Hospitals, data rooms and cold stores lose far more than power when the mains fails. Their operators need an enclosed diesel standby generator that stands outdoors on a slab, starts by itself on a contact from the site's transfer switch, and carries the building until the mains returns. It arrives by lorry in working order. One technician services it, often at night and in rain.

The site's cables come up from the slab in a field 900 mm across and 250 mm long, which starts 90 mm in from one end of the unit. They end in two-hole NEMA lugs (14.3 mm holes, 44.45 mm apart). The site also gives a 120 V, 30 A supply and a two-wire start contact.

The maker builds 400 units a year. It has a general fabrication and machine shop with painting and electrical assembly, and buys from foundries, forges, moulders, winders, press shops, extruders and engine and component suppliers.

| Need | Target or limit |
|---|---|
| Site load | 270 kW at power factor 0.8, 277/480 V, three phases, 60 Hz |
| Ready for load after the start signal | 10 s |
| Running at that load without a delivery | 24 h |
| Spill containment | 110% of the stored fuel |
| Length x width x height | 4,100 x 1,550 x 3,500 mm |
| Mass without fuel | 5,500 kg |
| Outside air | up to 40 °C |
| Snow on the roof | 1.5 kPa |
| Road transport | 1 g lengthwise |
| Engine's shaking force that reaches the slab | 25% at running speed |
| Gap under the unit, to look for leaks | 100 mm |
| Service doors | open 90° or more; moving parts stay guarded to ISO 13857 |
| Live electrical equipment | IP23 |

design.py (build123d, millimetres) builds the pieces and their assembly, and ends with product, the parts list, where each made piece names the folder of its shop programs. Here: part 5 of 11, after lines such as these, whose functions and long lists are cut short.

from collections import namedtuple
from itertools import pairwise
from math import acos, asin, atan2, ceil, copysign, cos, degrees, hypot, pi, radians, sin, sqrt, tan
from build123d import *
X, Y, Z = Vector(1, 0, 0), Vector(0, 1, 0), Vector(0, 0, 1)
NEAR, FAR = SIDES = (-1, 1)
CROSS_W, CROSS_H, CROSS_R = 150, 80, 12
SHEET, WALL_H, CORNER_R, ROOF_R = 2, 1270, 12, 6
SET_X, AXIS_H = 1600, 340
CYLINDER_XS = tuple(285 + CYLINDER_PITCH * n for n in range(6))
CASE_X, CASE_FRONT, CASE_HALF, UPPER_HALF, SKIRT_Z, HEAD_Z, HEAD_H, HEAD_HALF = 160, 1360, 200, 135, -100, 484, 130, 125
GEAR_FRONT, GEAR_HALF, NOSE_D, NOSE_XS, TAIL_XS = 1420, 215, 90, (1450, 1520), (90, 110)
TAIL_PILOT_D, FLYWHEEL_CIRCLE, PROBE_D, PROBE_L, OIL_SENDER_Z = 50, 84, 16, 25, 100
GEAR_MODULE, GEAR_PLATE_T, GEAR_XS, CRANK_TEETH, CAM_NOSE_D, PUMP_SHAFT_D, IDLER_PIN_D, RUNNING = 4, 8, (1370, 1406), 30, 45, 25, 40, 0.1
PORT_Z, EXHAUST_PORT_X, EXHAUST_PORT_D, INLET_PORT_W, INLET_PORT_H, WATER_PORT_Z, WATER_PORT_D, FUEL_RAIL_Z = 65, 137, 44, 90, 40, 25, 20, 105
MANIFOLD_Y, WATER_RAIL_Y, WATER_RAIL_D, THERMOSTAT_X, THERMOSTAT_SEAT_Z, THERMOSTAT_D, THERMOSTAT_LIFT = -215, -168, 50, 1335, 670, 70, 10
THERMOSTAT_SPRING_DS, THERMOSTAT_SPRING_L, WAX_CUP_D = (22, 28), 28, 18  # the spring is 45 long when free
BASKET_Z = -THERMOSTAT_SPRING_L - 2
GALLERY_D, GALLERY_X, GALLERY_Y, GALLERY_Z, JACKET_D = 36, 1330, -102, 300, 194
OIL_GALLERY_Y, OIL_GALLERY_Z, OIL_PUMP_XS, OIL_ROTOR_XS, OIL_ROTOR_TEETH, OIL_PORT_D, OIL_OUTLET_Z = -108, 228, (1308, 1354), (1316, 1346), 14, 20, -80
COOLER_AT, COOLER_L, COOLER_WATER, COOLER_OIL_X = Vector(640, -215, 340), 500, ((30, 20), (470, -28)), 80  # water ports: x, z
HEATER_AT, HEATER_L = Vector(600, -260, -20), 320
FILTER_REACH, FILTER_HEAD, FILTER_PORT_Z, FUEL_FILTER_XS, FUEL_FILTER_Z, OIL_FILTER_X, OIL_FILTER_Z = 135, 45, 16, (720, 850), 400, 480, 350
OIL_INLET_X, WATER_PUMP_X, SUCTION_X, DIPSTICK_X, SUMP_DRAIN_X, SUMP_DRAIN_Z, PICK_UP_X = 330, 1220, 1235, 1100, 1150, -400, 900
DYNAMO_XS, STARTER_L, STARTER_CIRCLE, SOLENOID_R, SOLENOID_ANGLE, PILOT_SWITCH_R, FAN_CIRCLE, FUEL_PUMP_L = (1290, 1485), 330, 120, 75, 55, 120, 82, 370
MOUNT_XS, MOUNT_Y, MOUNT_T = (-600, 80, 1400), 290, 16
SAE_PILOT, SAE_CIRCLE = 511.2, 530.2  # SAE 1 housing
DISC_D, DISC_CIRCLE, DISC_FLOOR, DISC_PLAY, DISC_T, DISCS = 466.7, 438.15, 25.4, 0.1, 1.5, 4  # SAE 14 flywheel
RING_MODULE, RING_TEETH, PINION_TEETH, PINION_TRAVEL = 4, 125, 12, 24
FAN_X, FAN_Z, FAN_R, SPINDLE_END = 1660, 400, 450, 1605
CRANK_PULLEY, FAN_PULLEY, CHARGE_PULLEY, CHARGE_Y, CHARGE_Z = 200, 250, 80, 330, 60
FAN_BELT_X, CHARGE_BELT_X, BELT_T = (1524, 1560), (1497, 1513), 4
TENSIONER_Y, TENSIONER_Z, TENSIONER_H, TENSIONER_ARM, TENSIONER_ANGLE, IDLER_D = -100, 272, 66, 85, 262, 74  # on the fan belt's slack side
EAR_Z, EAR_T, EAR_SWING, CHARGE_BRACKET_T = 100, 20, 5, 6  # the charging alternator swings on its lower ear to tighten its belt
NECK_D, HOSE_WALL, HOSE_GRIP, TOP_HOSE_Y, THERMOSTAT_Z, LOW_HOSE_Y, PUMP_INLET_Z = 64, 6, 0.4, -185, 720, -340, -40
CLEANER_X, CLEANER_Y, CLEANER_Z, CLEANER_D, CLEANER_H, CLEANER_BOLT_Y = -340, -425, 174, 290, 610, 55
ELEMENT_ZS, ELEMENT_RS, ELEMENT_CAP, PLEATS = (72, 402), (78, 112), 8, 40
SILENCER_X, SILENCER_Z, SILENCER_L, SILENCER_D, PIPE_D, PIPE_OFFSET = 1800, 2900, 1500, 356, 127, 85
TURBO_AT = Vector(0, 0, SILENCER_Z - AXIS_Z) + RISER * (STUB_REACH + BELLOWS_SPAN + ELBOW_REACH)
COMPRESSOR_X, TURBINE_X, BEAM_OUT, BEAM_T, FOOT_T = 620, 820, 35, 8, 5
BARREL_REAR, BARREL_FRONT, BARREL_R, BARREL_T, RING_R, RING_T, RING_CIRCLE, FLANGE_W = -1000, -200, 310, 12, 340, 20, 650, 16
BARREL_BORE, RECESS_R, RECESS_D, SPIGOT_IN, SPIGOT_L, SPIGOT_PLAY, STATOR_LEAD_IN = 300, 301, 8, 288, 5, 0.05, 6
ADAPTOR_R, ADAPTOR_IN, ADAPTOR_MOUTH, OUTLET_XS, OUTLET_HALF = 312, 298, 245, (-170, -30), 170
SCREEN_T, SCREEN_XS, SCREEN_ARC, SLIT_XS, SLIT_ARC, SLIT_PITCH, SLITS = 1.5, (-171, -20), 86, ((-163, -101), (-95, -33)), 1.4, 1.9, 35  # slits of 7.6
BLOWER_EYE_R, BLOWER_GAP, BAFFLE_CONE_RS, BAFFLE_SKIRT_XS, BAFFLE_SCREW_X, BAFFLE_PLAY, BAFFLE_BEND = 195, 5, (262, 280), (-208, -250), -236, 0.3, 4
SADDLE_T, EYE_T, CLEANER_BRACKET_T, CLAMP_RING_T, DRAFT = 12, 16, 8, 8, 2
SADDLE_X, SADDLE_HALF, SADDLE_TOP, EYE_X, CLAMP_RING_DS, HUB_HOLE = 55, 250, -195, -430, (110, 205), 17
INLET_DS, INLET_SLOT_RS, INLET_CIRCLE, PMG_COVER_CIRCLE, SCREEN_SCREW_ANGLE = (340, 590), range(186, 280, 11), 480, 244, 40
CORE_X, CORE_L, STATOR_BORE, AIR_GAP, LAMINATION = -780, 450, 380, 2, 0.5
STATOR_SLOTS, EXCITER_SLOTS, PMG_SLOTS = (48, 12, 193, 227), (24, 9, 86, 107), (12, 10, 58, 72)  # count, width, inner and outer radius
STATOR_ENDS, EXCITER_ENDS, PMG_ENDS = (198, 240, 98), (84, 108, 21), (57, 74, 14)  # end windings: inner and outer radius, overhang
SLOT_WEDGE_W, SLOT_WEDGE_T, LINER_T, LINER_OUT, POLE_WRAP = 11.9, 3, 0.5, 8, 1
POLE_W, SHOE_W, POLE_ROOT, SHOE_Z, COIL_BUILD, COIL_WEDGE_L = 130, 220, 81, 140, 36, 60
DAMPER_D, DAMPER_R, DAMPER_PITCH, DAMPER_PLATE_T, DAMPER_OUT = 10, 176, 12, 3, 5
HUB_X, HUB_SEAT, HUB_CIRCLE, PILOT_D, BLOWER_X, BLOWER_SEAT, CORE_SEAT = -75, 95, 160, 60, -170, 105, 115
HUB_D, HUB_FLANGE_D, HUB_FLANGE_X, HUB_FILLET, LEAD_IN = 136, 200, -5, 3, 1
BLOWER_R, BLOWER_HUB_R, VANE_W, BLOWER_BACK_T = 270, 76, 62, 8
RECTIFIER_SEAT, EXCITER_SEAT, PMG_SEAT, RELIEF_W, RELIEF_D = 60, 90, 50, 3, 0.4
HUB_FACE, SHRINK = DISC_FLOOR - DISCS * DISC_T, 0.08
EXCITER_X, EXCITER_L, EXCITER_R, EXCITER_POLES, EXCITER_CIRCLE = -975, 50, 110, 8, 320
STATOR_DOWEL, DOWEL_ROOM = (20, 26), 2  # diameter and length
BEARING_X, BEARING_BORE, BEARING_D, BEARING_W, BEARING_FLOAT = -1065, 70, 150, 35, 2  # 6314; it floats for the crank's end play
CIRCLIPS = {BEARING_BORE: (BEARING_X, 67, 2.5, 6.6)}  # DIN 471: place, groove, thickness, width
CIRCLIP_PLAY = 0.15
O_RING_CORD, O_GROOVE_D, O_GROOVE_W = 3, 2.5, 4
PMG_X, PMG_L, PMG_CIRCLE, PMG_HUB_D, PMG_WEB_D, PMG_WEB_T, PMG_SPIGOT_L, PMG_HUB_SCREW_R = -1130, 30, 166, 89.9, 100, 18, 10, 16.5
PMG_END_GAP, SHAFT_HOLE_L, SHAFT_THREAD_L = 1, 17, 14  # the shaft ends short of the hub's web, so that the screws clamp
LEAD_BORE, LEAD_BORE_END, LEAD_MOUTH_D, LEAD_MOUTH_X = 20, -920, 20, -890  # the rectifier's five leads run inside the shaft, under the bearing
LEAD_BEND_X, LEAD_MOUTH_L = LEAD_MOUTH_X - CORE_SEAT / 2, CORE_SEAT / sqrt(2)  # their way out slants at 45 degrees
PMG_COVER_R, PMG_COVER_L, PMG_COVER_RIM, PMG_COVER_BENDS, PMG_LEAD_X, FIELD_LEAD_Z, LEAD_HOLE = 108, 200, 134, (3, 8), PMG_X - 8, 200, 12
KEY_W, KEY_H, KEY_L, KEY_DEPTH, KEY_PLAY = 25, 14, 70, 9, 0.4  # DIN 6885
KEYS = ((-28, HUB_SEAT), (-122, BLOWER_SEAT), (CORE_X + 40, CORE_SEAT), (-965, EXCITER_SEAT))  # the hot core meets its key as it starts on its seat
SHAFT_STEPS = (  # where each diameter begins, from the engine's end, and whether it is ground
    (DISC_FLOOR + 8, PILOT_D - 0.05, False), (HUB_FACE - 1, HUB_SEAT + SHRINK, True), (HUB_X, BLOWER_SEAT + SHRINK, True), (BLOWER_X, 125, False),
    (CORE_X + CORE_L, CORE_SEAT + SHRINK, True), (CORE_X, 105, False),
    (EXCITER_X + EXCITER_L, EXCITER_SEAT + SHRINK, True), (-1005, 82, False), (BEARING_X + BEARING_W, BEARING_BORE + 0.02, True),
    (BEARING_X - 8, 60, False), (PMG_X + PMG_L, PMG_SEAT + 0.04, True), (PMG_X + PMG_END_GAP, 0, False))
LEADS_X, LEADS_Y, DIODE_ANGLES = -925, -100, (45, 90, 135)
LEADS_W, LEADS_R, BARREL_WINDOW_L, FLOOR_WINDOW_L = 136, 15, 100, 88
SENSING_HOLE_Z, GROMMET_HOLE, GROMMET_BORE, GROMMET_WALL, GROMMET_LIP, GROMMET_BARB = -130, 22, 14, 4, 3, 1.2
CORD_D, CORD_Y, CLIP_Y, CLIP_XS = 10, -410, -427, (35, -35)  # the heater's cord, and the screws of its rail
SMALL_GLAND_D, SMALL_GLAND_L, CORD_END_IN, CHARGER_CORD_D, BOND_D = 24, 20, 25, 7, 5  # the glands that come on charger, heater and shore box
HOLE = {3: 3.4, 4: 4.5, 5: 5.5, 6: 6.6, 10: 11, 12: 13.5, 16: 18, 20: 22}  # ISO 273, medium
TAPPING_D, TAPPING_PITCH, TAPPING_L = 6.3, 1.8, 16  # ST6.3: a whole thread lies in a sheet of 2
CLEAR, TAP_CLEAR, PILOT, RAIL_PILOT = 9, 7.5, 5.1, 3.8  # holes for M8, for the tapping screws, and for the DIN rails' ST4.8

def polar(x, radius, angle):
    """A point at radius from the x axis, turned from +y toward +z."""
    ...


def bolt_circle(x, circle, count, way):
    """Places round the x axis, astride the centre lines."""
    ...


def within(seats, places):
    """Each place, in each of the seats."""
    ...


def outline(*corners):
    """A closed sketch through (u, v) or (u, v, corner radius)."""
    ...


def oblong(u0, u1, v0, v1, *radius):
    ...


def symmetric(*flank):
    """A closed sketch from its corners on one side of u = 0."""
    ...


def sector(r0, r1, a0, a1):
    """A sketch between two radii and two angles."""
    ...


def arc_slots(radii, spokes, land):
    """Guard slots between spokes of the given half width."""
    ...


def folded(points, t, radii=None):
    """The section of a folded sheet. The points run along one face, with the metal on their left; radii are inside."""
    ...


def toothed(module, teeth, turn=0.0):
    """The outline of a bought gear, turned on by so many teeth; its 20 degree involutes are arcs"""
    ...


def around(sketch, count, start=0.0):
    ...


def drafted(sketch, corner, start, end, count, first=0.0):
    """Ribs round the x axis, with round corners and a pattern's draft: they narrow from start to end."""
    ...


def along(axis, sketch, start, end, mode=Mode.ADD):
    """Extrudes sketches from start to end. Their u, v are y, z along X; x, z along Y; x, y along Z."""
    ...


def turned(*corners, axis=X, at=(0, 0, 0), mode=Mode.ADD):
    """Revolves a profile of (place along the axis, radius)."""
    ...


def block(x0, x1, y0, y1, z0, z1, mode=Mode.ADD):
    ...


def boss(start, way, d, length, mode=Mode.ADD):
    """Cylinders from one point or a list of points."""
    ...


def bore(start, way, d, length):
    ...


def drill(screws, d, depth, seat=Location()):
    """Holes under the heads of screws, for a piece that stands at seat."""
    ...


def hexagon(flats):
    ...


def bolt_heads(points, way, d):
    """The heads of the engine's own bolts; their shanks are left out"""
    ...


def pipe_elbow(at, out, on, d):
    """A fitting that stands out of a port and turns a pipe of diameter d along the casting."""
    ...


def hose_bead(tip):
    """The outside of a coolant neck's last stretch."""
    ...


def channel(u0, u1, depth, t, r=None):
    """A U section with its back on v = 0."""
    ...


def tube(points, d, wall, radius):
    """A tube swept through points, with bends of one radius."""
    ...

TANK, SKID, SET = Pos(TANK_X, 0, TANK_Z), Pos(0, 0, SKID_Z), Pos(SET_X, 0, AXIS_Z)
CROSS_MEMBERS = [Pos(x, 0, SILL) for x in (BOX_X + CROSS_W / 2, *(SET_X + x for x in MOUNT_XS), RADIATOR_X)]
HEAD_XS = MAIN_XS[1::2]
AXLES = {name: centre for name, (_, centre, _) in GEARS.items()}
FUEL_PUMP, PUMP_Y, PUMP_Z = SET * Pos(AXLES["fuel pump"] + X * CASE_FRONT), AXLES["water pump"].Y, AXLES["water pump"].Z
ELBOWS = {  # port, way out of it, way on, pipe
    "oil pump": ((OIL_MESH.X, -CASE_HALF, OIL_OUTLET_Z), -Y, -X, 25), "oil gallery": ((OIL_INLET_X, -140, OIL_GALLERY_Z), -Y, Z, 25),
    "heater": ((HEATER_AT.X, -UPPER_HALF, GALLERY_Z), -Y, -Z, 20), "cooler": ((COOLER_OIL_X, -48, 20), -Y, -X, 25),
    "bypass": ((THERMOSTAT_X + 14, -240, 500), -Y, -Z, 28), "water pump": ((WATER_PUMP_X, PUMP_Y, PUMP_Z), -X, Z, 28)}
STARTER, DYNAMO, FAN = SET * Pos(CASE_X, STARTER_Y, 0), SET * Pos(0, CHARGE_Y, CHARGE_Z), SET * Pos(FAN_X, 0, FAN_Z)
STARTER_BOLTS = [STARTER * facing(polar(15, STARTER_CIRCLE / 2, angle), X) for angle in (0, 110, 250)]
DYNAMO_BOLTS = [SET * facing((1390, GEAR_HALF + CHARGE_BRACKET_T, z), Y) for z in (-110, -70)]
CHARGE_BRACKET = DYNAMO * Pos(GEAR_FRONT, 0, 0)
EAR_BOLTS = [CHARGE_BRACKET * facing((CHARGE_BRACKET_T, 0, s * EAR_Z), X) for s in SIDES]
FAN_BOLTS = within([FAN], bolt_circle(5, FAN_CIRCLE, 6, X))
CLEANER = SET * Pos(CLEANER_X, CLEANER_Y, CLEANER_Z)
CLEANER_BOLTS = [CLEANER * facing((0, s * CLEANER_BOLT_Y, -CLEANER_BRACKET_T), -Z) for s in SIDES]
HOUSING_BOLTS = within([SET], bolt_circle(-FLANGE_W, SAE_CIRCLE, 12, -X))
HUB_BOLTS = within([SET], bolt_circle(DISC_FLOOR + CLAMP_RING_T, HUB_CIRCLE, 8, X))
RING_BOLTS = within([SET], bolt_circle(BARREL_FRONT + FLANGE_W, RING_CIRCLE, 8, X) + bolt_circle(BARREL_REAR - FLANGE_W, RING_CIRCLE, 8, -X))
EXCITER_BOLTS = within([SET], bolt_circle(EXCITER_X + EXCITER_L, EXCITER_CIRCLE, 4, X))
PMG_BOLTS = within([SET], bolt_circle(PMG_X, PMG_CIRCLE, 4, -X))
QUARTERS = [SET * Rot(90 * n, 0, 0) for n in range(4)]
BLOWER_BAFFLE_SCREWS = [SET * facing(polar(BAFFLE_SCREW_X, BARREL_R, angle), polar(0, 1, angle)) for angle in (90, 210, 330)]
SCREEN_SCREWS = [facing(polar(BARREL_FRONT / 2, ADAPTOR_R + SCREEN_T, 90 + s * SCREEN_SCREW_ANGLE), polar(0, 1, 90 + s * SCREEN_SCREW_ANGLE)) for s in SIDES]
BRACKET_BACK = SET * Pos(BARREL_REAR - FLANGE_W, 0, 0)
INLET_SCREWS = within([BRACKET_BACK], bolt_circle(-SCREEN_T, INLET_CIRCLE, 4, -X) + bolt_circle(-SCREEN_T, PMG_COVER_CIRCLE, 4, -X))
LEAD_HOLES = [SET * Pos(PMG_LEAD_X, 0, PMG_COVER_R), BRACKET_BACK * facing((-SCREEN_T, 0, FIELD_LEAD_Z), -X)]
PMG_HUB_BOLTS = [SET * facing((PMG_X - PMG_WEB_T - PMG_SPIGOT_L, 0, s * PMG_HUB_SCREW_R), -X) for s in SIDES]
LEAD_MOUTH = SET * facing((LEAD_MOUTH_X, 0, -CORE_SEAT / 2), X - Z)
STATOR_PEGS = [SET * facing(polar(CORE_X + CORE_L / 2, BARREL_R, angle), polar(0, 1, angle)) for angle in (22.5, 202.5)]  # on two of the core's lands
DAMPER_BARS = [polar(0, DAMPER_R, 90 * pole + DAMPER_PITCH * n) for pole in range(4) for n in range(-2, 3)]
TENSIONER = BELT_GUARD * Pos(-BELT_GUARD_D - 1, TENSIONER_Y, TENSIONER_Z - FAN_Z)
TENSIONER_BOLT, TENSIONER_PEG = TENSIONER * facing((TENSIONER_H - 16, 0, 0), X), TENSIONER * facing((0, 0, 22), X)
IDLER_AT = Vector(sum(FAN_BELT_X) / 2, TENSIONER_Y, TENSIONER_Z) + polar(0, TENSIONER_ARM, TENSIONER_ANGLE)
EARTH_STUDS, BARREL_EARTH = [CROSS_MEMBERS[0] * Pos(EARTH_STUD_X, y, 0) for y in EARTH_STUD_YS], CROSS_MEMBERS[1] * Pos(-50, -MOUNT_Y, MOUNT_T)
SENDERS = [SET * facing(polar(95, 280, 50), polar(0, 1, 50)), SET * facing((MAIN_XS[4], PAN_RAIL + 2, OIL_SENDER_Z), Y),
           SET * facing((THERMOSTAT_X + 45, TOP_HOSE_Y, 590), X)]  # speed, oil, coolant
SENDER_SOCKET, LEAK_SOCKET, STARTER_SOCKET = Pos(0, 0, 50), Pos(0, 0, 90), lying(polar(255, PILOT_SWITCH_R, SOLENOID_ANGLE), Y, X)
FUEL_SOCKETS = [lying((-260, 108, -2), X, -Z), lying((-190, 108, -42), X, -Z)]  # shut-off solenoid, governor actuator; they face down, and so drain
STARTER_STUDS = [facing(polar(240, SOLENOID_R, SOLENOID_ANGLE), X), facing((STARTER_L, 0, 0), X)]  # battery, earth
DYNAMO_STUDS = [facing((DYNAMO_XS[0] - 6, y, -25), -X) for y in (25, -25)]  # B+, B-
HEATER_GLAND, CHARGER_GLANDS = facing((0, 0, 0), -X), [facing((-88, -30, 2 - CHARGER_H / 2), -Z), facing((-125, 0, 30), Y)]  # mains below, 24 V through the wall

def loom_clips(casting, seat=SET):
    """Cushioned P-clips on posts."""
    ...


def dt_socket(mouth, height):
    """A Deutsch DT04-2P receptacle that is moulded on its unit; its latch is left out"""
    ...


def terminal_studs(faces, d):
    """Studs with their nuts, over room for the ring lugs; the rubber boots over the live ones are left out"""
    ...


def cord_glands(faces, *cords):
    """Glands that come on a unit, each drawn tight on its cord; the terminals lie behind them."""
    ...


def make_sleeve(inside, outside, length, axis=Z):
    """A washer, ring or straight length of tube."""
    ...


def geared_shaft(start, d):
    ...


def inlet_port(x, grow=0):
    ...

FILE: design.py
def make_aftercooler():
    """The inlet manifold, with water tubes between a header at each end."""
    tubes = [(270, y, z) for y in range(170, 271, 25) for z in (605, 630)]
    with BuildPart() as cooler:
        along(X, outline((HEAD_HALF, 500), (295, 520, 30), (295, 680, 30), (140, 680, 15), (140, 610), (HEAD_HALF, 610)), 230, 1290)
        along(Z, oblong(220, 1300, 145, 315, 10), 575, 591)
        bolt_heads([(x, 305, 591) for x in CYLINDER_XS], Z, 8)
        room = outline((147, 512), (288, 527, 24), (288, 673, 24), (147, 673, 8))
        for x0, x1 in ((237, 270), (277, 1243), (1250, 1283)):
            along(X, room, x0, x1, Mode.SUBTRACT)
        boss(tubes, X, 16, 980)
        bore(tubes, X, 13, 980)
        bore([(230, 215, 640), (1283, 215, 640)], X, 18, 7)
        bore((COMPRESSOR_X, 215, 680), -Z, 64, 7)
        along(Y, [Pos(0, HEAD_Z) * inlet_port(x) for x in HEAD_XS], HEAD_HALF, 150, Mode.SUBTRACT)
    return cooler.part


def make_fuel_pump():
    """One drilling leads through the gear pump, the shut-off valve and the actuator; their gears and spools are left out"""
    with BuildPart() as pump:
        boss((0, 0, 0), -X, 130, 120)
        along(X, oblong(-60, 75, -80, 80, 25), -300, -120)
        boss((-300, 30, 28), -X, 80, 70)  # gear pump
        boss((-260, 70, 40), Y, 50, 55)  # shut-off solenoid
        boss((-190, 70, 10), Y, 70, 55)  # governor actuator
        bore((0, 0, 0), -X, PUMP_SHAFT_D, 290)
        bore((-FUEL_PUMP_L, 46, 28), X, 10, 226)
        bore((-150, 46, 28), -Y, 7, 50)
        bore((-150, 0, 28), Z, 5, 52)
        for mouth in FUEL_SOCKETS:
            dt_socket(mouth, 20)
        loom_clips("Fuel pump", FUEL_PUMP)
    return pump.part


def make_fuel_pump_shaft():
    with BuildPart() as shaft:
        geared_shaft(CASE_FRONT - 288, PUMP_SHAFT_D)
    return shaft.part


def make_filter(d, length, inlet=(0, FILTER_PORT_Z), outlet_y=0, tapping=False):
    """A spin-on can under its head, which reaches back to the block."""
    r, port = d / 2, 12
    with BuildPart() as can:
        turned((-length, 0), (-length, r, 15), (-12, r), (-12, r + 2), (0, r + 2), (0, 0), axis=Z)
        along(Z, symmetric((FILTER_HEAD, -FILTER_REACH), (FILTER_HEAD, FILTER_HEAD, 40)), 0, 32)
        turned((2 - length, 0), (2 - length, r - 2, 13), (-6, r - 2), (-6, 18), (-16, 18), (-16, r - 10), (14 - length, r - 10), (14 - length, 0), axis=Z, mode=Mode.SUBTRACT)
        bore((0, 0, 22), -Z, 2 * port, length)
        along(Z, around(oblong(port - 2, r - 8, -1, 1), 12), 24 - length, -24, Mode.SUBTRACT)
        bore((-FILTER_HEAD, *inlet), X, port, 24)
        bore((-28, *inlet), -Z, port - 2, inlet[1] + 8)
        bore((FILTER_HEAD, outlet_y, 15), -X, port, 53)
        if outlet_y:
            bore((0, outlet_y, 15), Y, port - 2, -outlet_y)
        if tapping:  # for the turbocharger
            bore((0, 10, 32), -Z, 6, 14)
    return can.part


def make_oil_cooler():
    """Water runs through the tubes from foot to foot, and oil round them."""
    end, tubes = COOLER_L - 50, [X * 44] + [polar(44, 32, 60 * n) for n in range(6)]
    with BuildPart() as cooler:
        turned((0, 0), (0, 68, 12), (50, 68), (50, 58), (end, 58), (end, 68), (COOLER_L, 68, 12), (COOLER_L, 0))
        along(Y, [oblong(x - 15, x + 15, -44, 44) for x, _ in COOLER_WATER], 0, 80)
        boss((COOLER_L - COOLER_OIL_X, 0, 0), -Z, 33, 80)
        boss(ELBOWS["cooler"][0], Y, 33, 20)
        bore(ELBOWS["cooler"][0], Y, OIL_PORT_D, 20)
        pipe_elbow(*ELBOWS["cooler"])
        bore((COOLER_L - COOLER_OIL_X, 0, 0), -Z, OIL_PORT_D, 80)
        bore([(x, 0, z) for x, z in COOLER_WATER], Y, 20, 80)
        bore([(8, 0, 0), (end + 6, 0, 0)], X, 102, 36)
        bore((50, 0, 0), X, 102, end - 50)
        boss(tubes, X, 22, end - 38)
        bore(tubes, X, 19, end - 38)
    return cooler.part


def make_water_pump():
    with BuildPart() as pump:
        turned((WATER_PUMP_X, 0), (WATER_PUMP_X, 85, 25), (1348, 85, 25), (1348, 55), (CASE_FRONT, 55), (CASE_FRONT, 0), at=AXLES["water pump"])
        block(1240, 1355, PUMP_Y + 20, -CASE_HALF, 25, 95)
        turned((SUCTION_X, 0), (SUCTION_X, 42, 20), (1355, 42), (1355, NECK_D / 2), *hose_bead(1400), (1400, 0), at=(0, LOW_HOSE_Y, PUMP_INLET_Z))
        bore((1245, LOW_HOSE_Y, PUMP_INLET_Z), X, NECK_D - 10, 155)
        bore((SUCTION_X, LOW_HOSE_Y, PUMP_INLET_Z), X, 14, 10)  # to the heater
        block(1248, 1283, LOW_HOSE_Y - 15, LOW_HOSE_Y + 24, PUMP_INLET_Z, PUMP_Z, Mode.SUBTRACT)
        turned((WATER_PUMP_X, 0), (WATER_PUMP_X, 11), (SUCTION_X, 11), (SUCTION_X, 70, 10), (1285, 70), (1285, 35), (1295, 35), (1295, 70), (1338, 70),  # bypass, suction, eye, impeller
               (1338, PUMP_SHAFT_D / 2), (CASE_FRONT, PUMP_SHAFT_D / 2), (CASE_FRONT, 0), at=AXLES["water pump"], mode=Mode.SUBTRACT)
        bore((GALLERY_X, -CASE_HALF, PUMP_Z), -Y, GALLERY_D, 50)
        pipe_elbow(*ELBOWS["water pump"])
    return pump.part


def make_impeller():
    with BuildPart() as impeller:
        geared_shaft(1310, PUMP_SHAFT_D)
        boss((1330, 0, 0), X, 116, 6)
        along(X, around(outline((28, 0), (33, -2), (48, 28), (44, 32)), 6), 1296, 1330)
    return impeller.part

def make_water_rail():
    """It gathers the coolant from the three heads."""
    z, front = HEAD_Z + WATER_PORT_Z, THERMOSTAT_X - 13
    with BuildPart() as rail:
        boss((front, WATER_RAIL_Y, HEAD_Z), -X, WATER_RAIL_D, front - HEAD_XS[0] + 30)
        along(Y, [oblong(x - 22, x + 22, z - 18, z + 14, 8) for x in HEAD_XS], -HEAD_HALF, WATER_RAIL_Y - 14)
        bore((front, WATER_RAIL_Y, HEAD_Z), -X, WATER_RAIL_D - 8, front - HEAD_XS[0] + 24)
        bore([(x, -HEAD_HALF, z) for x in HEAD_XS], -Y, WATER_PORT_D, 10 - HEAD_HALF - WATER_RAIL_Y)
    return rail.part


def make_thermostat_housing():
    x, y, seat = THERMOSTAT_X, TOP_HOSE_Y, THERMOSTAT_SEAT_Z
    with BuildPart() as housing:
        along(Y, outline((x - 13, 450), (x + 45, 450, 10), (x + 45, 770, 15), (x - 45, 770, 15), (x - 45, 600, 10), (x - 13, 600)), -240, -UPPER_HALF)
        turned((x + 35, 0), (x + 35, NECK_D / 2), *hose_bead(x + 90), (x + 90, 0), at=(0, y, THERMOSTAT_Z))
        bore((x - 13, WATER_RAIL_Y, HEAD_Z), X, WATER_RAIL_D - 8, 20)
        along(Z, oblong(x - 5, x + 30, y - 30, y + 40, 12), 458, 625, Mode.SUBTRACT)
        bore((x, y, 610), Z, THERMOSTAT_D - 6, seat - 610)
        bore((x, y, seat), Z, THERMOSTAT_D, 88)
        bore((x, y, THERMOSTAT_Z), X, NECK_D - 10, 90)
        bore(ELBOWS["bypass"][0], Y, 22, 30)
        pipe_elbow(*ELBOWS["bypass"])
        bore((x + 8, -UPPER_HALF, 640), -Y, 18, 30)  # from the aftercooler
        drill(SENDERS[2:], PROBE_D, PROBE_L, SET)
        loom_clips("Thermostat housing")
    return housing.part


def make_thermostat():
    """The seat, the bridge that the wax element's pin pushes against, and the basket that its spring stands in."""
    with BuildPart() as frame:
        add(make_sleeve(48, THERMOSTAT_D, 2))
        along(X, folded([(-30, 1), (-20, 26), (20, 26), (30, 1)], 2), -5, 5)
        boss((0, 0, 27), -Z, 5, 45)
        along(X, Pos(0, BASKET_Z - 2) * channel(-31, 31, 2 - BASKET_Z, 2), -5, 5)
        boss((0, 0, BASKET_Z), -Z, THERMOSTAT_SPRING_DS[1] + 4, 2)
        bore((0, 0, BASKET_Z), -Z, WAX_CUP_D + 2 * RUNNING, 2)
    return frame.part


def make_thermostat_valve():
    with BuildPart() as valve:
        turned((-35, 0), (-35, WAX_CUP_D / 2), (-2, WAX_CUP_D / 2), (-2, 26), (0, 26), (0, 7), (12, 7), (12, 2.55), (-18, 2.55), (-18, 0), axis=Z)
    return valve.part


def make_coolant_heater():
    """Cold water comes in at the far end, passes the element and rises from the head."""
    with BuildPart() as heater:
        turned((0, 0), (0, 50, 6), (70, 50), (70, 42), (HEATER_L, 42, 15), (HEATER_L, 0))
        block(180, 280, 0, 60, -20, 20)
        turned((CORD_END_IN + 2, 0), (CORD_END_IN + 2, 38), (HEATER_L - 4, 38, 11), (HEATER_L - 4, 7), (HEATER_L, 7), (HEATER_L, 0), mode=Mode.SUBTRACT)
        bore((35, 0, 50), -Z, 14, 20)
        boss([polar(20, 20, 45 + 90 * n) for n in range(4)], X, 8, HEATER_L - 60)
        cord_glands([HEATER_GLAND], CORD_D)
    return heater.part


def make_sender():
    with BuildPart() as sender:
        along(Z, hexagon(24), 0, 12)
        turned((12, 0), (12, 11), (35, 11), (35, 0), axis=Z)
        dt_socket(SENDER_SOCKET, 17)
        boss((0, 0, 0), -Z, PROBE_D, PROBE_L)  # M16 x 1.5; the speed pickup's tip stands 1 off the ring gear
    return sender.part


def make_starter_case():
    with BuildPart() as starter:
        turned((-12, 0), (-12, 34.95), (0, 34.95), (0, 72), (15, 72), (15, 45), (70, 45), (80, 50), (STARTER_L, 50, 12), (STARTER_L, 0))
        boss(polar(90, SOLENOID_R, SOLENOID_ANGLE), X, 62, 150)  # solenoid
        boss(polar(185, PILOT_SWITCH_R, SOLENOID_ANGLE), X, 40, 55)  # the magnetic switch that feeds the solenoid
        terminal_studs(STARTER_STUDS, 12)
        dt_socket(STARTER_SOCKET, 15)
        loom_clips("Starter case", STARTER)
        bore((-12, 0, 0), X, 20.1, 72)
        drill(STARTER_BOLTS, HOLE[10], 15, STARTER)
    return starter.part


def make_starter_pinion():
    with BuildPart() as pinion:
        along(X, toothed(RING_MODULE, PINION_TEETH), -48, -22)
        boss((-22, 0, 0), X, 20, 82)
    return pinion.part


def make_charging_alternator():
    back, front = DYNAMO_XS
    with BuildPart() as case:
        turned((back, 0), (back, 70, 15), (1350, 70), (1350, 76), (GEAR_FRONT, 76), (GEAR_FRONT, 70), (front, 70, 15), (front, 0))
        along(X, oblong(-17, 17, -EAR_Z - 17, EAR_Z + 17, 16), GEAR_FRONT - EAR_T, GEAR_FRONT)
        bore((front, 0, 0), -X, 22.1, 100)
        drill(EAR_BOLTS, 10, CHARGE_BRACKET_T + EAR_T, DYNAMO)
        boss([stud.position for stud in DYNAMO_STUDS], X, 20, 6)
        terminal_studs(DYNAMO_STUDS, 8)
    return case.part


def make_charging_bracket():
    foot, t, top = GEAR_HALF - CHARGE_Y, CHARGE_BRACKET_T, EAR_Z + 25
    slot = sector(2 * EAR_Z - 5.5, 2 * EAR_Z + 5.5, 90 - EAR_SWING, 90 + EAR_SWING)
    with BuildPart() as bracket:
        along(Z, folded([(-52, foot), (t, foot), (t, foot + 20)], t, 8), -190, 55)
        along(X, outline((foot + 20, -190), (30, -top, 15), (30, top, 15), (-50, top, 20), (foot + 20, 55)), 0, t)
        bore((0, 0, 0), X, 160, t)
        along(X, Pos(0, -EAR_Z) * slot.fillet_2d(5, slot.vertices()), 0, t, Mode.SUBTRACT)
        drill(EAR_BOLTS[:1] + DYNAMO_BOLTS, HOLE[10], t, CHARGE_BRACKET)
    return bracket.part


def make_tensioner():
    """The spring's housing, and the arm with the pulley's stub."""
    stub = (TENSIONER.inverse() * SET * Pos(IDLER_AT)).position
    with BuildPart() as tensioner:
        turned((0, 5.5), (0, 33), (44, 33), (44, 30), (TENSIONER_H, 30, 3), (TENSIONER_H, 10), (TENSIONER_H - 16, 10), (TENSIONER_H - 16, 5.5))
        along(X, Rot(0, 0, TENSIONER_ANGLE - 90) * symmetric((22, 14), (15, TENSIONER_ARM + 16, 14)), 46, TENSIONER_H - 4)
        boss((50, stub.Y, stub.Z), X, 26, stub.X - 72 - RUNNING)
        boss(stub - X * 23, X, 17 - RUNNING, 46)
        bolt_heads([stub + X * (22 + RUNNING)], X, 12)
        boss((TENSIONER.inverse() * TENSIONER_PEG).position, -X, 6, 8)
    return tensioner.part


def make_idler():
    with BuildPart() as idler:
        turned((-22, 8.5), (-22, IDLER_D / 2), (22, IDLER_D / 2), (22, IDLER_D / 2 - 4), (4, IDLER_D / 2 - 4), (4, 20), (22, 20), (22, 8.5))
    return idler.part


def make_charging_pulley():
    r, (x0, x1) = CHARGE_PULLEY / 2, CHARGE_BELT_X
    with BuildPart() as pulley:
        turned((1385.1, 0), (1385.1, 11), (x0 - 6, 11), (x0 - 6, r + 5), (x0 - 1, r + 5), (x0 - 1, r), (x1 + 1, r), (x1 + 1, r + 5), (x1 + 5, r + 5), (x1 + 5, 0))
    return pulley.part


def make_belt(span, *pulleys):
    """A ribbed belt from the crank pulley round others, anticlockwise, each as (y, z, radius to the ribs); over a negative one it runs on its back."""
    wheels = [(Vector(y, z), r) for y, z, r in ((0, 0, CRANK_PULLEY / 2), *pulleys)]
    leaving = [degrees(atan2((b - a).Y, (b - a).X) - acos((r - following) / (b - a).length)) for (a, r), (b, following) in pairwise(wheels + wheels[:1])]
    with BuildPart() as belt:
        for t, mode in ((BELT_T, Mode.ADD), (0, Mode.SUBTRACT)):
            arcs = []
            for n, (centre, r) in enumerate(wheels):
                wrap = (leaving[n] - leaving[n - 1]) % copysign(360, r)
                arcs.append([centre + Vector(r + t, 0).rotate(Axis.Z, leaving[n - 1] + wrap * share) for share in (0, 0.5, 1)])
            run = [edge for arc, following in pairwise(arcs + arcs[:1]) for edge in (Edge.make_three_point_arc(*arc), Edge.make_line(arc[2], following[0]))]
            along(X, Face(Wire(run)), *span, mode)
    return belt.part


def make_fan():
    with BuildPart() as fan:
        add(make_sleeve(50.2, 400, 5, X))
        with Locations([Rot(45 * n, 0, 0) * Pos(2.5, 0, FAN_R - 150) * Rot(0, 0, 28) for n in range(8)]):
            Box(2.5, 170, 300)
        drill(FAN_BOLTS, HOLE[10], 5, FAN)
    return fan.part


def make_air_cleaner():
    """Air comes in by the slots, passes the element, which hangs from a ledge, and leaves from the room above."""
    r, ledge, outlet = CLEANER_D / 2 - 4, ELEMENT_ZS[1], (0, TURBO_AT.Y - CLEANER_Y, TURBO_AT.Z - CLEANER_Z)
    rim, inside, mouth = CLEANER_H - 20, r - SHEET, ELEMENT_RS[1] + 6
    with BuildPart() as cleaner:
        turned((0, 0), (0, r, 20), (rim, r), (rim, 0), axis=Z)
        boss(outlet, X, PIPE_D, 195)
        boss((0, 0, ledge + 80), -Y, 30, r + 14)  # restriction indicator
        turned((3, 0), (3, inside, 18), (ledge - SHEET, inside), (ledge - SHEET, mouth), (ledge, mouth), (ledge, inside), (rim, inside), (rim, 0), axis=Z, mode=Mode.SUBTRACT)
        bore(outlet, X, PIPE_D - 6, 195)
        along(Z, around(oblong(mouth, r + 1, -12, 12), 16, 11), 80, ledge - 50, Mode.SUBTRACT)
        boss((0, 0, 0), Z, 10, CLEANER_H + 22)
        boss([(CLEANER.inverse() * bolt).position + Z * CLEANER_BRACKET_T for bolt in CLEANER_BOLTS], Z, 22, 25)
        drill(CLEANER_BOLTS, 10, 30, CLEANER)
    return cleaner.part


def make_air_element():
    (bottom, ledge), (inner, outer) = ELEMENT_ZS, ELEMENT_RS
    pleats = [Vector(ELEMENT_RS[n % 2], 0).rotate(Axis.Z, 180 * n / PLEATS) for n in range(2 * PLEATS)]
    with BuildPart() as element:
        along(Z, outline(*[(p.X, p.Y) for p in pleats]), bottom + ELEMENT_CAP, ledge)
        boss((0, 0, bottom), Z, 2 * outer + 4, ELEMENT_CAP)
        boss((0, 0, ledge), Z, 2 * outer + 40, ELEMENT_CAP)
        bore((0, 0, bottom + ELEMENT_CAP), Z, 2 * inner - 4, ledge)
        block(-inner, inner, -12, 12, ledge, ledge + ELEMENT_CAP)
        bore((0, 0, bottom), Z, 10, ledge)
    return element.part


def make_cleaner_lid():
    r, rim = CLEANER_D / 2 - 4, CLEANER_H - 20
    with BuildPart() as lid:
        turned((rim - 15, r), (rim - 15, r + SHEET), (rim + SHEET, r + SHEET), (CLEANER_H, 40), (CLEANER_H, 5), (CLEANER_H - 3, 5), (CLEANER_H - 3, 40),
               (rim, r - 6), (rim, r), axis=Z)
    return lid.part


def make_wing_nut():
    with BuildPart() as nut:
        boss((0, 0, 0), Z, 20, 12)
        along(Y, symmetric((8, 1), (25, 12), (25, 25), (16, 25), (7, 11)), -2, 2)
        bore((0, 0, 0), Z, 10, 12)
    return nut.part


def make_coolant_hose(points):
    with BuildPart() as hose:
        tube(points, NECK_D + 2 * HOSE_WALL, HOSE_WALL + HOSE_GRIP, 60)
    return hose.part


def make_hose_clamp(d):
    with BuildPart() as clamp:
        turned((-7, d / 2), (-7, d / 2 + 1), (7, d / 2 + 1), (7, d / 2))
        block(-6, 6, -14, 14, d / 2 + 0.5, d / 2 + 11)
    return clamp.part


# ---------------------------------------------------------------- alternator

def lead_window(length, grow=0):
    """Where the twelve stator leads pass."""
    x, y = length / 2 + grow, LEADS_W / 2 + grow
    return oblong(-x, x, LEADS_Y - y, LEADS_Y + y, LEADS_R + grow)


def stator_lead_in():
    seat = CORE_X + CORE_L
    return [(seat - STATOR_LEAD_IN, 0), (seat - STATOR_LEAD_IN, BARREL_BORE), (seat, RECESS_R), (seat, 0)]


def make_barrel():
    """It is bored after all welding. The stator goes in over a lead-in, against a shoulder; then both are drilled and reamed for two dowels."""
    inside = BARREL_R - BARREL_T
    with BuildPart() as barrel:
        turned((BARREL_REAR, inside), (BARREL_REAR, BARREL_R), (BARREL_FRONT, BARREL_R), (BARREL_FRONT, inside))
        bore((CORE_X, 0, 0), X, 2 * BARREL_BORE, CORE_L)
        bore((BARREL_FRONT, 0, 0), -X, 2 * RECESS_R, BARREL_FRONT - CORE_X - CORE_L)
        bore((BARREL_REAR, 0, 0), X, 2 * RECESS_R, RECESS_D)
        along(Z, Pos(LEADS_X, 0) * lead_window(BARREL_WINDOW_L), 0, BARREL_R, Mode.SUBTRACT)
        turned(*stator_lead_in(), mode=Mode.SUBTRACT)
        drill(STATOR_PEGS, *STATOR_DOWEL, SET)
        drill(BLOWER_BAFFLE_SCREWS, TAP_CLEAR, BARREL_T, SET)
    return barrel.part


def make_barrel_grommet():
    inside = BARREL_R - BARREL_T
    with BuildPart() as grommet:
        along(Z, lead_window(BARREL_WINDOW_L, GROMMET_WALL), 0, RING_R)
        along(X, sector(inside, BARREL_R, 45, 180), -BARREL_WINDOW_L, BARREL_WINDOW_L, Mode.SUBTRACT)
        along(Z, lead_window(BARREL_WINDOW_L), 0, RING_R)
        along(Z, lead_window(BARREL_WINDOW_L, -GROMMET_WALL), 0, RING_R, Mode.SUBTRACT)
        along(X, sector(inside - GROMMET_LIP, BARREL_R + GROMMET_LIP, 45, 180), -BARREL_WINDOW_L, BARREL_WINDOW_L, Mode.INTERSECT)
    return grommet.part


def make_barrel_ring():
    with BuildPart() as ring:
        add(make_sleeve(2 * BARREL_R, 2 * RING_R, RING_T, -X))
        drill(bolt_circle(0, RING_CIRCLE, 8, X), 12, RING_T)
    return ring.part


def make_saddle():
    with BuildPart() as saddle:
        along(X, oblong(-SADDLE_HALF, SADDLE_HALF, MOUNT_T - AXIS_H, SADDLE_TOP), -SADDLE_T / 2, SADDLE_T / 2)
        bore((-SADDLE_T / 2, 0, 0), X, 2 * BARREL_R, SADDLE_T)
    return saddle.part


def make_alternator_foot():
    with BuildPart() as foot:
        along(Z, oblong(-CROSS_W / 2, CROSS_W / 2, -MOUNT_Y - 35, MOUNT_Y + 35, 10), 0, MOUNT_T)
        bore([(0, s * MOUNT_Y, 0) for s in SIDES], Z, HOLE[20], MOUNT_T)
        drill([BARREL_EARTH], 10, MOUNT_T, CROSS_MEMBERS[1])
    return foot.part


def make_lifting_eye():
    with BuildPart() as eye:
        along(Y, outline((-70, 0), (70, 0), (40, 100, 35), (-40, 100, 35)), -EYE_T / 2, EYE_T / 2)
        bore((0, -EYE_T / 2, 52), Y, 45, EYE_T)
    return eye.part


def make_cleaner_bracket():
    root = -BARREL_R - CLEANER_Y
    with BuildPart() as bracket:
        along(X, folded([(root, -CLEANER_Z - 10), (root, 0), (-85, 0)], CLEANER_BRACKET_T, 10), -60, 60)
        drill(CLEANER_BOLTS, HOLE[10], CLEANER_BRACKET_T, CLEANER)
    return bracket.part


def spigot(x, length, recess):
    """From its root to its tip, with a lead-in."""
    r, tip = recess - SPIGOT_PLAY, x + length
    return [(x, r), (tip - copysign(LEAD_IN, length), r), (tip, r - LEAD_IN)]


def adaptor_outside():
    back = BARREL_FRONT + FLANGE_W
    return [*spigot(0, 6, SAE_PILOT / 2)[::-1], (0, ADAPTOR_R), (back, ADAPTOR_R), (back, RING_R), (BARREL_FRONT, RING_R),  # SAE 1 adaptor
            *spigot(BARREL_FRONT, -SPIGOT_L, RECESS_R)]


def adaptor_inside(front, rear, stock=0):
    """The seat of the housing bolts is a raised ring."""
    back, web, seat = BARREL_FRONT + FLANGE_W, 2 - FLANGE_W, -FLANGE_W - stock
    return [(rear, SPIGOT_IN), (back, SPIGOT_IN, 6), (back + 10, ADAPTOR_IN, 6), (web, ADAPTOR_IN, 5), (web, ADAPTOR_IN - 12),
            (seat, ADAPTOR_IN - 12 + seat - web), (seat, ADAPTOR_MOUTH), (front, ADAPTOR_MOUTH)]


def air_outlets(reach, mode):
    for axis in (Y, Z):
        along(axis, oblong(*OUTLET_XS, -OUTLET_HALF, OUTLET_HALF, 15), -reach, reach, mode)


def make_adaptor():
    outside = adaptor_outside()
    with BuildPart() as adaptor:
        turned(*outside, *adaptor_inside(outside[0][0], outside[-1][0]))
        air_outlets(RING_R, Mode.SUBTRACT)
        drill(HOUSING_BOLTS, HOLE[10], FLANGE_W, SET)
        drill(RING_BOLTS[:8], HOLE[12], FLANGE_W, SET)
        drill(within(QUARTERS, SCREEN_SCREWS), 6, 18, SET)
    return adaptor.part


def slit_angles():
    return [90 + SLIT_PITCH * (n - SLITS // 2) for n in range(SLITS)]


def make_outlet_screen():
    with BuildPart() as screen:
        along(X, sector(ADAPTOR_R, ADAPTOR_R + SCREEN_T, 90 - SCREEN_ARC / 2, 90 + SCREEN_ARC / 2), *SCREEN_XS)
        for row in SLIT_XS:
            along(X, [sector(ADAPTOR_IN, RING_R, a - SLIT_ARC / 2, a + SLIT_ARC / 2) for a in slit_angles()], *row, Mode.SUBTRACT)
        drill(SCREEN_SCREWS, HOLE[6], 2 * SCREEN_T)
    return screen.part


def bearing_seat():
    """The end bracket's bore, from the PMG inward: room for the winding, a lip, the seat with its O-ring, and a lead-in."""
    r, lip, mouth = BEARING_D / 2, BEARING_X - BEARING_FLOAT, BEARING_X + BEARING_W + 5
    return [(PMG_X + PMG_L, r + 1), (lip - 14, r + 1), (lip - 14, 64), (lip, 64), (lip, r), (mouth, r), (mouth + 3, r + 1), (BARREL_REAR, r + 1)]


def o_ring_groove():
    x, r = BEARING_X + BEARING_W / 2, BEARING_D / 2
    return [(x - O_GROOVE_W / 2, r - 1), (x - O_GROOVE_W / 2, r + O_GROOVE_D), (x + O_GROOVE_W / 2, r + O_GROOVE_D), (x + O_GROOVE_W / 2, r - 1)]


def bracket_hub(nose):
    back = BARREL_REAR - FLANGE_W
    return [(back, 97, 6), (nose, 97 - (back - nose) * tan(radians(DRAFT)))]


def bracket_spokes(pads):
    """Four ribbed spokes between the air inlets, each with a pad for the exciter."""
    for place in bolt_circle(0, EXCITER_CIRCLE, 4, X):
        turned((BARREL_REAR - 1, 0), (BARREL_REAR - 1, 18), (BARREL_REAR, 18), (BARREL_REAR, 13, 3),
               (pads, 13 - (pads - BARREL_REAR) * tan(radians(DRAFT))), (pads, 0), at=place.position)
    drafted(oblong(EXCITER_CIRCLE / 2, SPIGOT_IN - 8, -6.5, 6.5), 4, BARREL_REAR, EXCITER_X - 5, 4, 45)
    inlets = [sector(185 + inset, 280 - inset, inset / 4 - 36, 36 - inset / 4) for inset in (0, FLANGE_W * tan(radians(DRAFT)))]
    mouths = [Pos(X * x) * (Plane.YZ * inlet.fillet_2d(10, inlet.vertices())) for x, inlet in zip((BARREL_REAR, BARREL_REAR - FLANGE_W), inlets)]
    for n in range(4):
        loft([Rot(90 * n, 0, 0) * mouth for mouth in mouths], mode=Mode.SUBTRACT)


def make_end_bracket():
    with BuildPart() as bracket:
        turned(*bearing_seat(), (BARREL_REAR, SPIGOT_IN, 3), (BARREL_REAR + SPIGOT_L, SPIGOT_IN), *spigot(BARREL_REAR, SPIGOT_L, RECESS_R)[::-1],
               (BARREL_REAR, RING_R), (BARREL_REAR - FLANGE_W, RING_R), *bracket_hub(PMG_X + PMG_L))
        turned(*o_ring_groove(), mode=Mode.SUBTRACT)
        bracket_spokes(EXCITER_X)
        drill(RING_BOLTS[8:], HOLE[12], FLANGE_W, SET)
        drill(EXCITER_BOLTS, 8, EXCITER_L + 24, SET)
        drill(PMG_BOLTS, 6, PMG_L + 18, SET)
        drill(INLET_SCREWS, 6, SCREEN_T + FLANGE_W, SET)
    return bracket.part


def make_inlet_screen():
    with BuildPart() as screen:
        add(make_sleeve(*INLET_DS, SCREEN_T, -X))
        along(X, arc_slots(INLET_SLOT_RS, range(45, 406, 45), 10), -SCREEN_T, 0, Mode.SUBTRACT)
        drill(INLET_SCREWS[:4], HOLE[6], SCREEN_T, BRACKET_BACK)
        drill(LEAD_HOLES[1:], LEAD_HOLE, SCREEN_T, BRACKET_BACK)
    return screen.part


def slot_sketches(slots):
    count, width, r0, r1 = slots
    return around(oblong(r0, r1, -width / 2, width / 2), count)


def cut_slots(slots, gap_r, length):
    """Half-closed slots that open to the air gap."""
    count, _, r0, r1 = slots
    along(X, slot_sketches(slots), 0, length, Mode.SUBTRACT)
    along(X, around(oblong(gap_r + (1 if gap_r > r1 else -1), (r0 + r1) / 2, -1.5, 1.5), count), 0, length, Mode.SUBTRACT)


def keyway_top(d):
    return d / 2 + KEY_H - KEY_DEPTH + KEY_PLAY


def keyed_bore(d, start, end, stock=0.0):
    bore((start, 0, 0), X, d - 2 * stock, end - start)
    along(X, oblong(-KEY_W / 2, KEY_W / 2, 0, keyway_top(d)), start, end, Mode.SUBTRACT)


def led_in(d, start, end):
    """The profile of a bore with a lead-in at each end."""
    return [(start, d / 2 + LEAD_IN), (start + LEAD_IN, d / 2), (end - LEAD_IN, d / 2), (end, d / 2 + LEAD_IN)]


def make_stator_core():
    with BuildPart() as core:
        add(make_sleeve(STATOR_BORE, 2 * BARREL_BORE + SHRINK, CORE_L, X))
        along(X, around(sector(BARREL_BORE - 16, BARREL_R, -17, 17), 8), 0, CORE_L, Mode.SUBTRACT)  # air passes behind the core
        cut_slots(STATOR_SLOTS, STATOR_BORE / 2, CORE_L)
        drill(STATOR_PEGS, STATOR_DOWEL[0], STATOR_DOWEL[1] + DOWEL_ROOM, SET * Pos(CORE_X, 0, 0))
    return core.part


def make_slot_winding(slots, length, r0, r1, overhang):
    """The conductors in a core's slots, with room beside them for the liners or the core's epoxy coat, and their two end windings."""
    (count, width, *radii), neck = slots, round(overhang / 7)
    with BuildPart() as winding:
        along(X, slot_sketches((count, width - 2 * LINER_T, *radii)), -overhang / 2, length + overhang / 2)
        for start, way in ((0, -1), (length, 1)):
            near, far = start + way * neck, start + way * overhang
            turned((near, r0), (near, r1), (far, r1, neck), (far, r0, neck))
    return winding.part


def make_stator_winding():
    count, width, top, bottom = STATOR_SLOTS
    return make_slot_winding((count, width, top + SLOT_WEDGE_T, bottom - 2 * LINER_T), CORE_L, *STATOR_ENDS)


def make_slot_liner():
    """It stands out of the core at both ends, for creepage."""
    _, width, top, bottom = STATOR_SLOTS
    half, depth = width / 2, bottom - top
    with BuildPart() as liner:
        along(X, folded([(half, SLOT_WEDGE_T), (half, depth), (-half, depth), (-half, SLOT_WEDGE_T)], LINER_T), -LINER_OUT, CORE_L + LINER_OUT)
    return liner.part


def make_slot_wedge():
    with BuildPart() as wedge:
        block(0, CORE_L, -SLOT_WEDGE_W / 2, SLOT_WEDGE_W / 2, 0, SLOT_WEDGE_T)
    return wedge.part


def shaft_profile(stock=0.0):
    """Each step has a lead-in, and each ground seat a relief at its shoulder."""
    corners, radii = [], [0] + [d / 2 for _, d, _ in SHAFT_STEPS]
    for n, ((start, d, ground), (end, _, _)) in enumerate(pairwise(SHAFT_STEPS)):
        r, run_out = d / 2 + stock * ground, RELIEF_W * (1 + stock / RELIEF_D / 2)
        for x, way, neighbour in ((start, -1, radii[n]), (end, 1, radii[n + 2])):
            relief = [(x, d / 2 - RELIEF_D), (x + way * RELIEF_W / 2, d / 2 - RELIEF_D), (x + way * run_out, r)]
            corners += ([(x, d / 2 - LEAD_IN), (x + way * (LEAD_IN + r - d / 2), r)] if neighbour < r else relief if ground else [(x, r)])[::-way]
    return corners

def circlip_groove(shaft):
    x, groove, t, _ = CIRCLIPS[shaft]
    floor, mouth, far = groove / 2, shaft / 2 + 1, x - t - CIRCLIP_PLAY
    return [(x, mouth), (x, floor), (far, floor), (far, mouth)]


def make_shaft():
    with BuildPart() as shaft:
        turned((SHAFT_STEPS[0][0], 0), *shaft_profile(), (SHAFT_STEPS[-1][0], 0))
        for d in CIRCLIPS:
            turned(*circlip_groove(d), mode=Mode.SUBTRACT)
        bore((PMG_X, 0, 0), X, LEAD_BORE, LEAD_BORE_END - PMG_X)
        drill([LEAD_MOUTH * Pos(0, 0, LEAD_MOUTH_D / 2)], LEAD_MOUTH_D, LEAD_MOUTH_L + LEAD_MOUTH_D / 2, SET)
        for x, d in KEYS:
            with BuildSketch(Plane.XY.offset(d / 2 - KEY_DEPTH)):
                with Locations((x, 0)):
                    SlotOverall(KEY_L, KEY_W)
            extrude(amount=KEY_H, mode=Mode.SUBTRACT)
        drill(PMG_HUB_BOLTS, 6, PMG_SPIGOT_L + PMG_WEB_T + PMG_END_GAP + SHAFT_HOLE_L, SET)
    return shaft.part


def make_circlip():
    _, groove, t, width = CIRCLIPS[BEARING_BORE]
    r, lug = groove / 2, width + 1.5
    with BuildPart() as clip:
        along(X, [sector(r, r + width, -82, 262), sector(r, r + lug, -82, -68), sector(r, r + lug, 248, 262)], -t, 0)
        bore([polar(0, r + lug / 2, 270 + s * 15) for s in SIDES], -X, 3, t)
    return clip.part


def four_poles(width, r, length):
    """The rotor's section, with the holes of the damper bars."""
    flank = [(width / 2, POLE_ROOT), (width / 2, SHOE_Z), (SHOE_W / 2, SHOE_Z), (SHOE_W / 2, r + 5)]
    pole = [(POLE_ROOT, POLE_ROOT), *flank, *[(-u, v) for u, v in flank[::-1]]]
    corners = [Vector(*p).rotate(Axis.Z, 90 * n) for n in range(4) for p in pole]
    along(X, outline(*[(p.X, p.Y) for p in corners]), 0, length)
    boss((0, 0, 0), X, 2 * r, length, Mode.INTERSECT)
    bore(DAMPER_BARS, X, DAMPER_D + 0.2, length)


def make_rotor_core(stock=0.0):
    with BuildPart() as core:
        four_poles(POLE_W, STATOR_BORE / 2 - AIR_GAP, CORE_L)
        keyed_bore(CORE_SEAT, 0, CORE_L, stock)
    return core.part


def make_damper_plate():
    """It joins the damper bars of all four poles into a cage."""
    with BuildPart() as plate:
        four_poles(POLE_W - 4, STATOR_BORE / 2 - AIR_GAP - 1, DAMPER_PLATE_T)
        bore((0, 0, 0), X, 130, DAMPER_PLATE_T)
    return plate.part


def make_damper_bar():
    with BuildPart() as bar:
        boss((-DAMPER_OUT, 0, 0), X, DAMPER_D, CORE_L + 2 * DAMPER_OUT)
    return bar.part


def coil_wedge_section():
    """It bears on two field coils and hangs under the tips of their pole shoes."""
    coil = POLE_W / 2 + COIL_BUILD
    flank = [(coil + 5, coil), (SHOE_Z, coil), (SHOE_Z, SHOE_W / 2)]
    return flank + [corner[::-1] for corner in flank[::-1]]


def make_coil_wedge():
    with BuildPart() as wedge:
        along(X, outline(*coil_wedge_section()), -COIL_WEDGE_L / 2, COIL_WEDGE_L / 2)
    return wedge.part


def pole_coil(length, width, build, z0, z1, wrap=0, mode=Mode.ADD):
    """A race-track coil round a pole that points along z, over so much insulation."""
    outer, inner = (oblong(-4 - out, length + 4 + out, -width / 2 - out, width / 2 + out, out + 4).outer_wire() for out in (build, wrap))
    along(Z, Face(outer, [inner]), z0, z1, mode)


def clear_of_neighbours():
    along(X, outline((0, 4), (200, 204), (-200, 204)), -60, CORE_L + 60, Mode.INTERSECT)


def make_pole_insulation():
    """Glass cloth round the pole, with a flange under the shoe and one at the root."""
    with BuildPart() as wrap:
        pole_coil(CORE_L, POLE_W, COIL_BUILD, POLE_ROOT, SHOE_Z)
        pole_coil(CORE_L, POLE_W, COIL_BUILD + 1, POLE_ROOT + POLE_WRAP, SHOE_Z - POLE_WRAP, POLE_WRAP, Mode.SUBTRACT)
        clear_of_neighbours()
    return wrap.part


def make_field_coil():
    with BuildPart() as coil:
        pole_coil(CORE_L, POLE_W, COIL_BUILD, POLE_ROOT + POLE_WRAP, SHOE_Z - POLE_WRAP, POLE_WRAP)
        clear_of_neighbours()
    return coil.part


def make_coupling_hub():
    r, flange = HUB_D / 2, HUB_FLANGE_D / 2
    with BuildPart() as hub:
        turned(*led_in(HUB_SEAT, HUB_X, HUB_FACE), (HUB_FACE, flange - LEAD_IN), (HUB_FACE - LEAD_IN, flange), (HUB_FLANGE_X + LEAD_IN, flange),
               (HUB_FLANGE_X, flange - LEAD_IN), (HUB_FLANGE_X, r, HUB_FILLET), (HUB_X + LEAD_IN, r), (HUB_X, r - LEAD_IN))
        keyed_bore(HUB_SEAT, HUB_X, HUB_FACE)
        drill(HUB_BOLTS, 16, 40, SET)
    return hub.part


def make_drive_disc(stock=0.0):
    with BuildPart() as disc:
        add(make_sleeve(PILOT_D - 2 * stock, DISC_D - DISC_PLAY + 2 * stock, DISC_T, X))  # SAE 14 disc
        drill(bolt_circle(DISC_T, DISC_CIRCLE, 8, X), HOLE[12], DISC_T)
        drill(bolt_circle(DISC_T, HUB_CIRCLE, 8, X), HUB_HOLE, DISC_T)
    return disc.part


def make_clamp_ring():
    with BuildPart() as ring:
        add(make_sleeve(*CLAMP_RING_DS, CLAMP_RING_T, X))
        drill(bolt_circle(CLAMP_RING_T, HUB_CIRCLE, 8, X), HUB_HOLE, CLAMP_RING_T)
    return ring.part


def blower_casting(stock=0):
    """The back plate thickens toward the hub; the pattern parts at its flat face."""
    slope, back, length = tan(radians(DRAFT)), VANE_W + BLOWER_BACK_T, HUB_X - BLOWER_X + stock
    turned((-stock, 0), (-stock, BLOWER_HUB_R - (VANE_W + stock) * slope), (VANE_W, BLOWER_HUB_R, 8), (VANE_W, BLOWER_R + stock),
           (back, BLOWER_R + stock * 0.9), (back, BLOWER_R - 10), (back + 8, BLOWER_HUB_R, 8), (length, BLOWER_HUB_R - (length - back - 8) * slope), (length, 0))
    drafted(oblong(165, BLOWER_R - 4, -4.5, 4.5), 2, VANE_W, 0, 12)


def make_blower():
    bore_wall = led_in(BLOWER_SEAT, 0, HUB_X - BLOWER_X)
    with BuildPart() as blower:
        blower_casting()
        turned((0, 0), *bore_wall, (HUB_X - BLOWER_X, 0), mode=Mode.SUBTRACT)
        keyed_bore(BLOWER_SEAT, 0, HUB_X - BLOWER_X)
    return blower.part


def blower_baffle_skin():
    """The baffle's outside, from its eye to the edge of its skirt."""
    face, (shoulder, edge), skirt = BLOWER_X - BLOWER_GAP, BAFFLE_SKIRT_XS, RECESS_R - BAFFLE_PLAY
    return [(face, BLOWER_EYE_R), (face, BAFFLE_CONE_RS[0]), (shoulder, BAFFLE_CONE_RS[1]), (shoulder, skirt), (edge, skirt)]


def make_blower_baffle():
    """It covers the vanes' open edges, so that the blower draws through the machine; the rotor passes through its eye."""
    with BuildPart() as baffle:
        revolve(folded(blower_baffle_skin(), SHEET, BAFFLE_BEND), Axis.X)
        drill(BLOWER_BAFFLE_SCREWS, PILOT, TAPPING_L, SET)
    return baffle.part
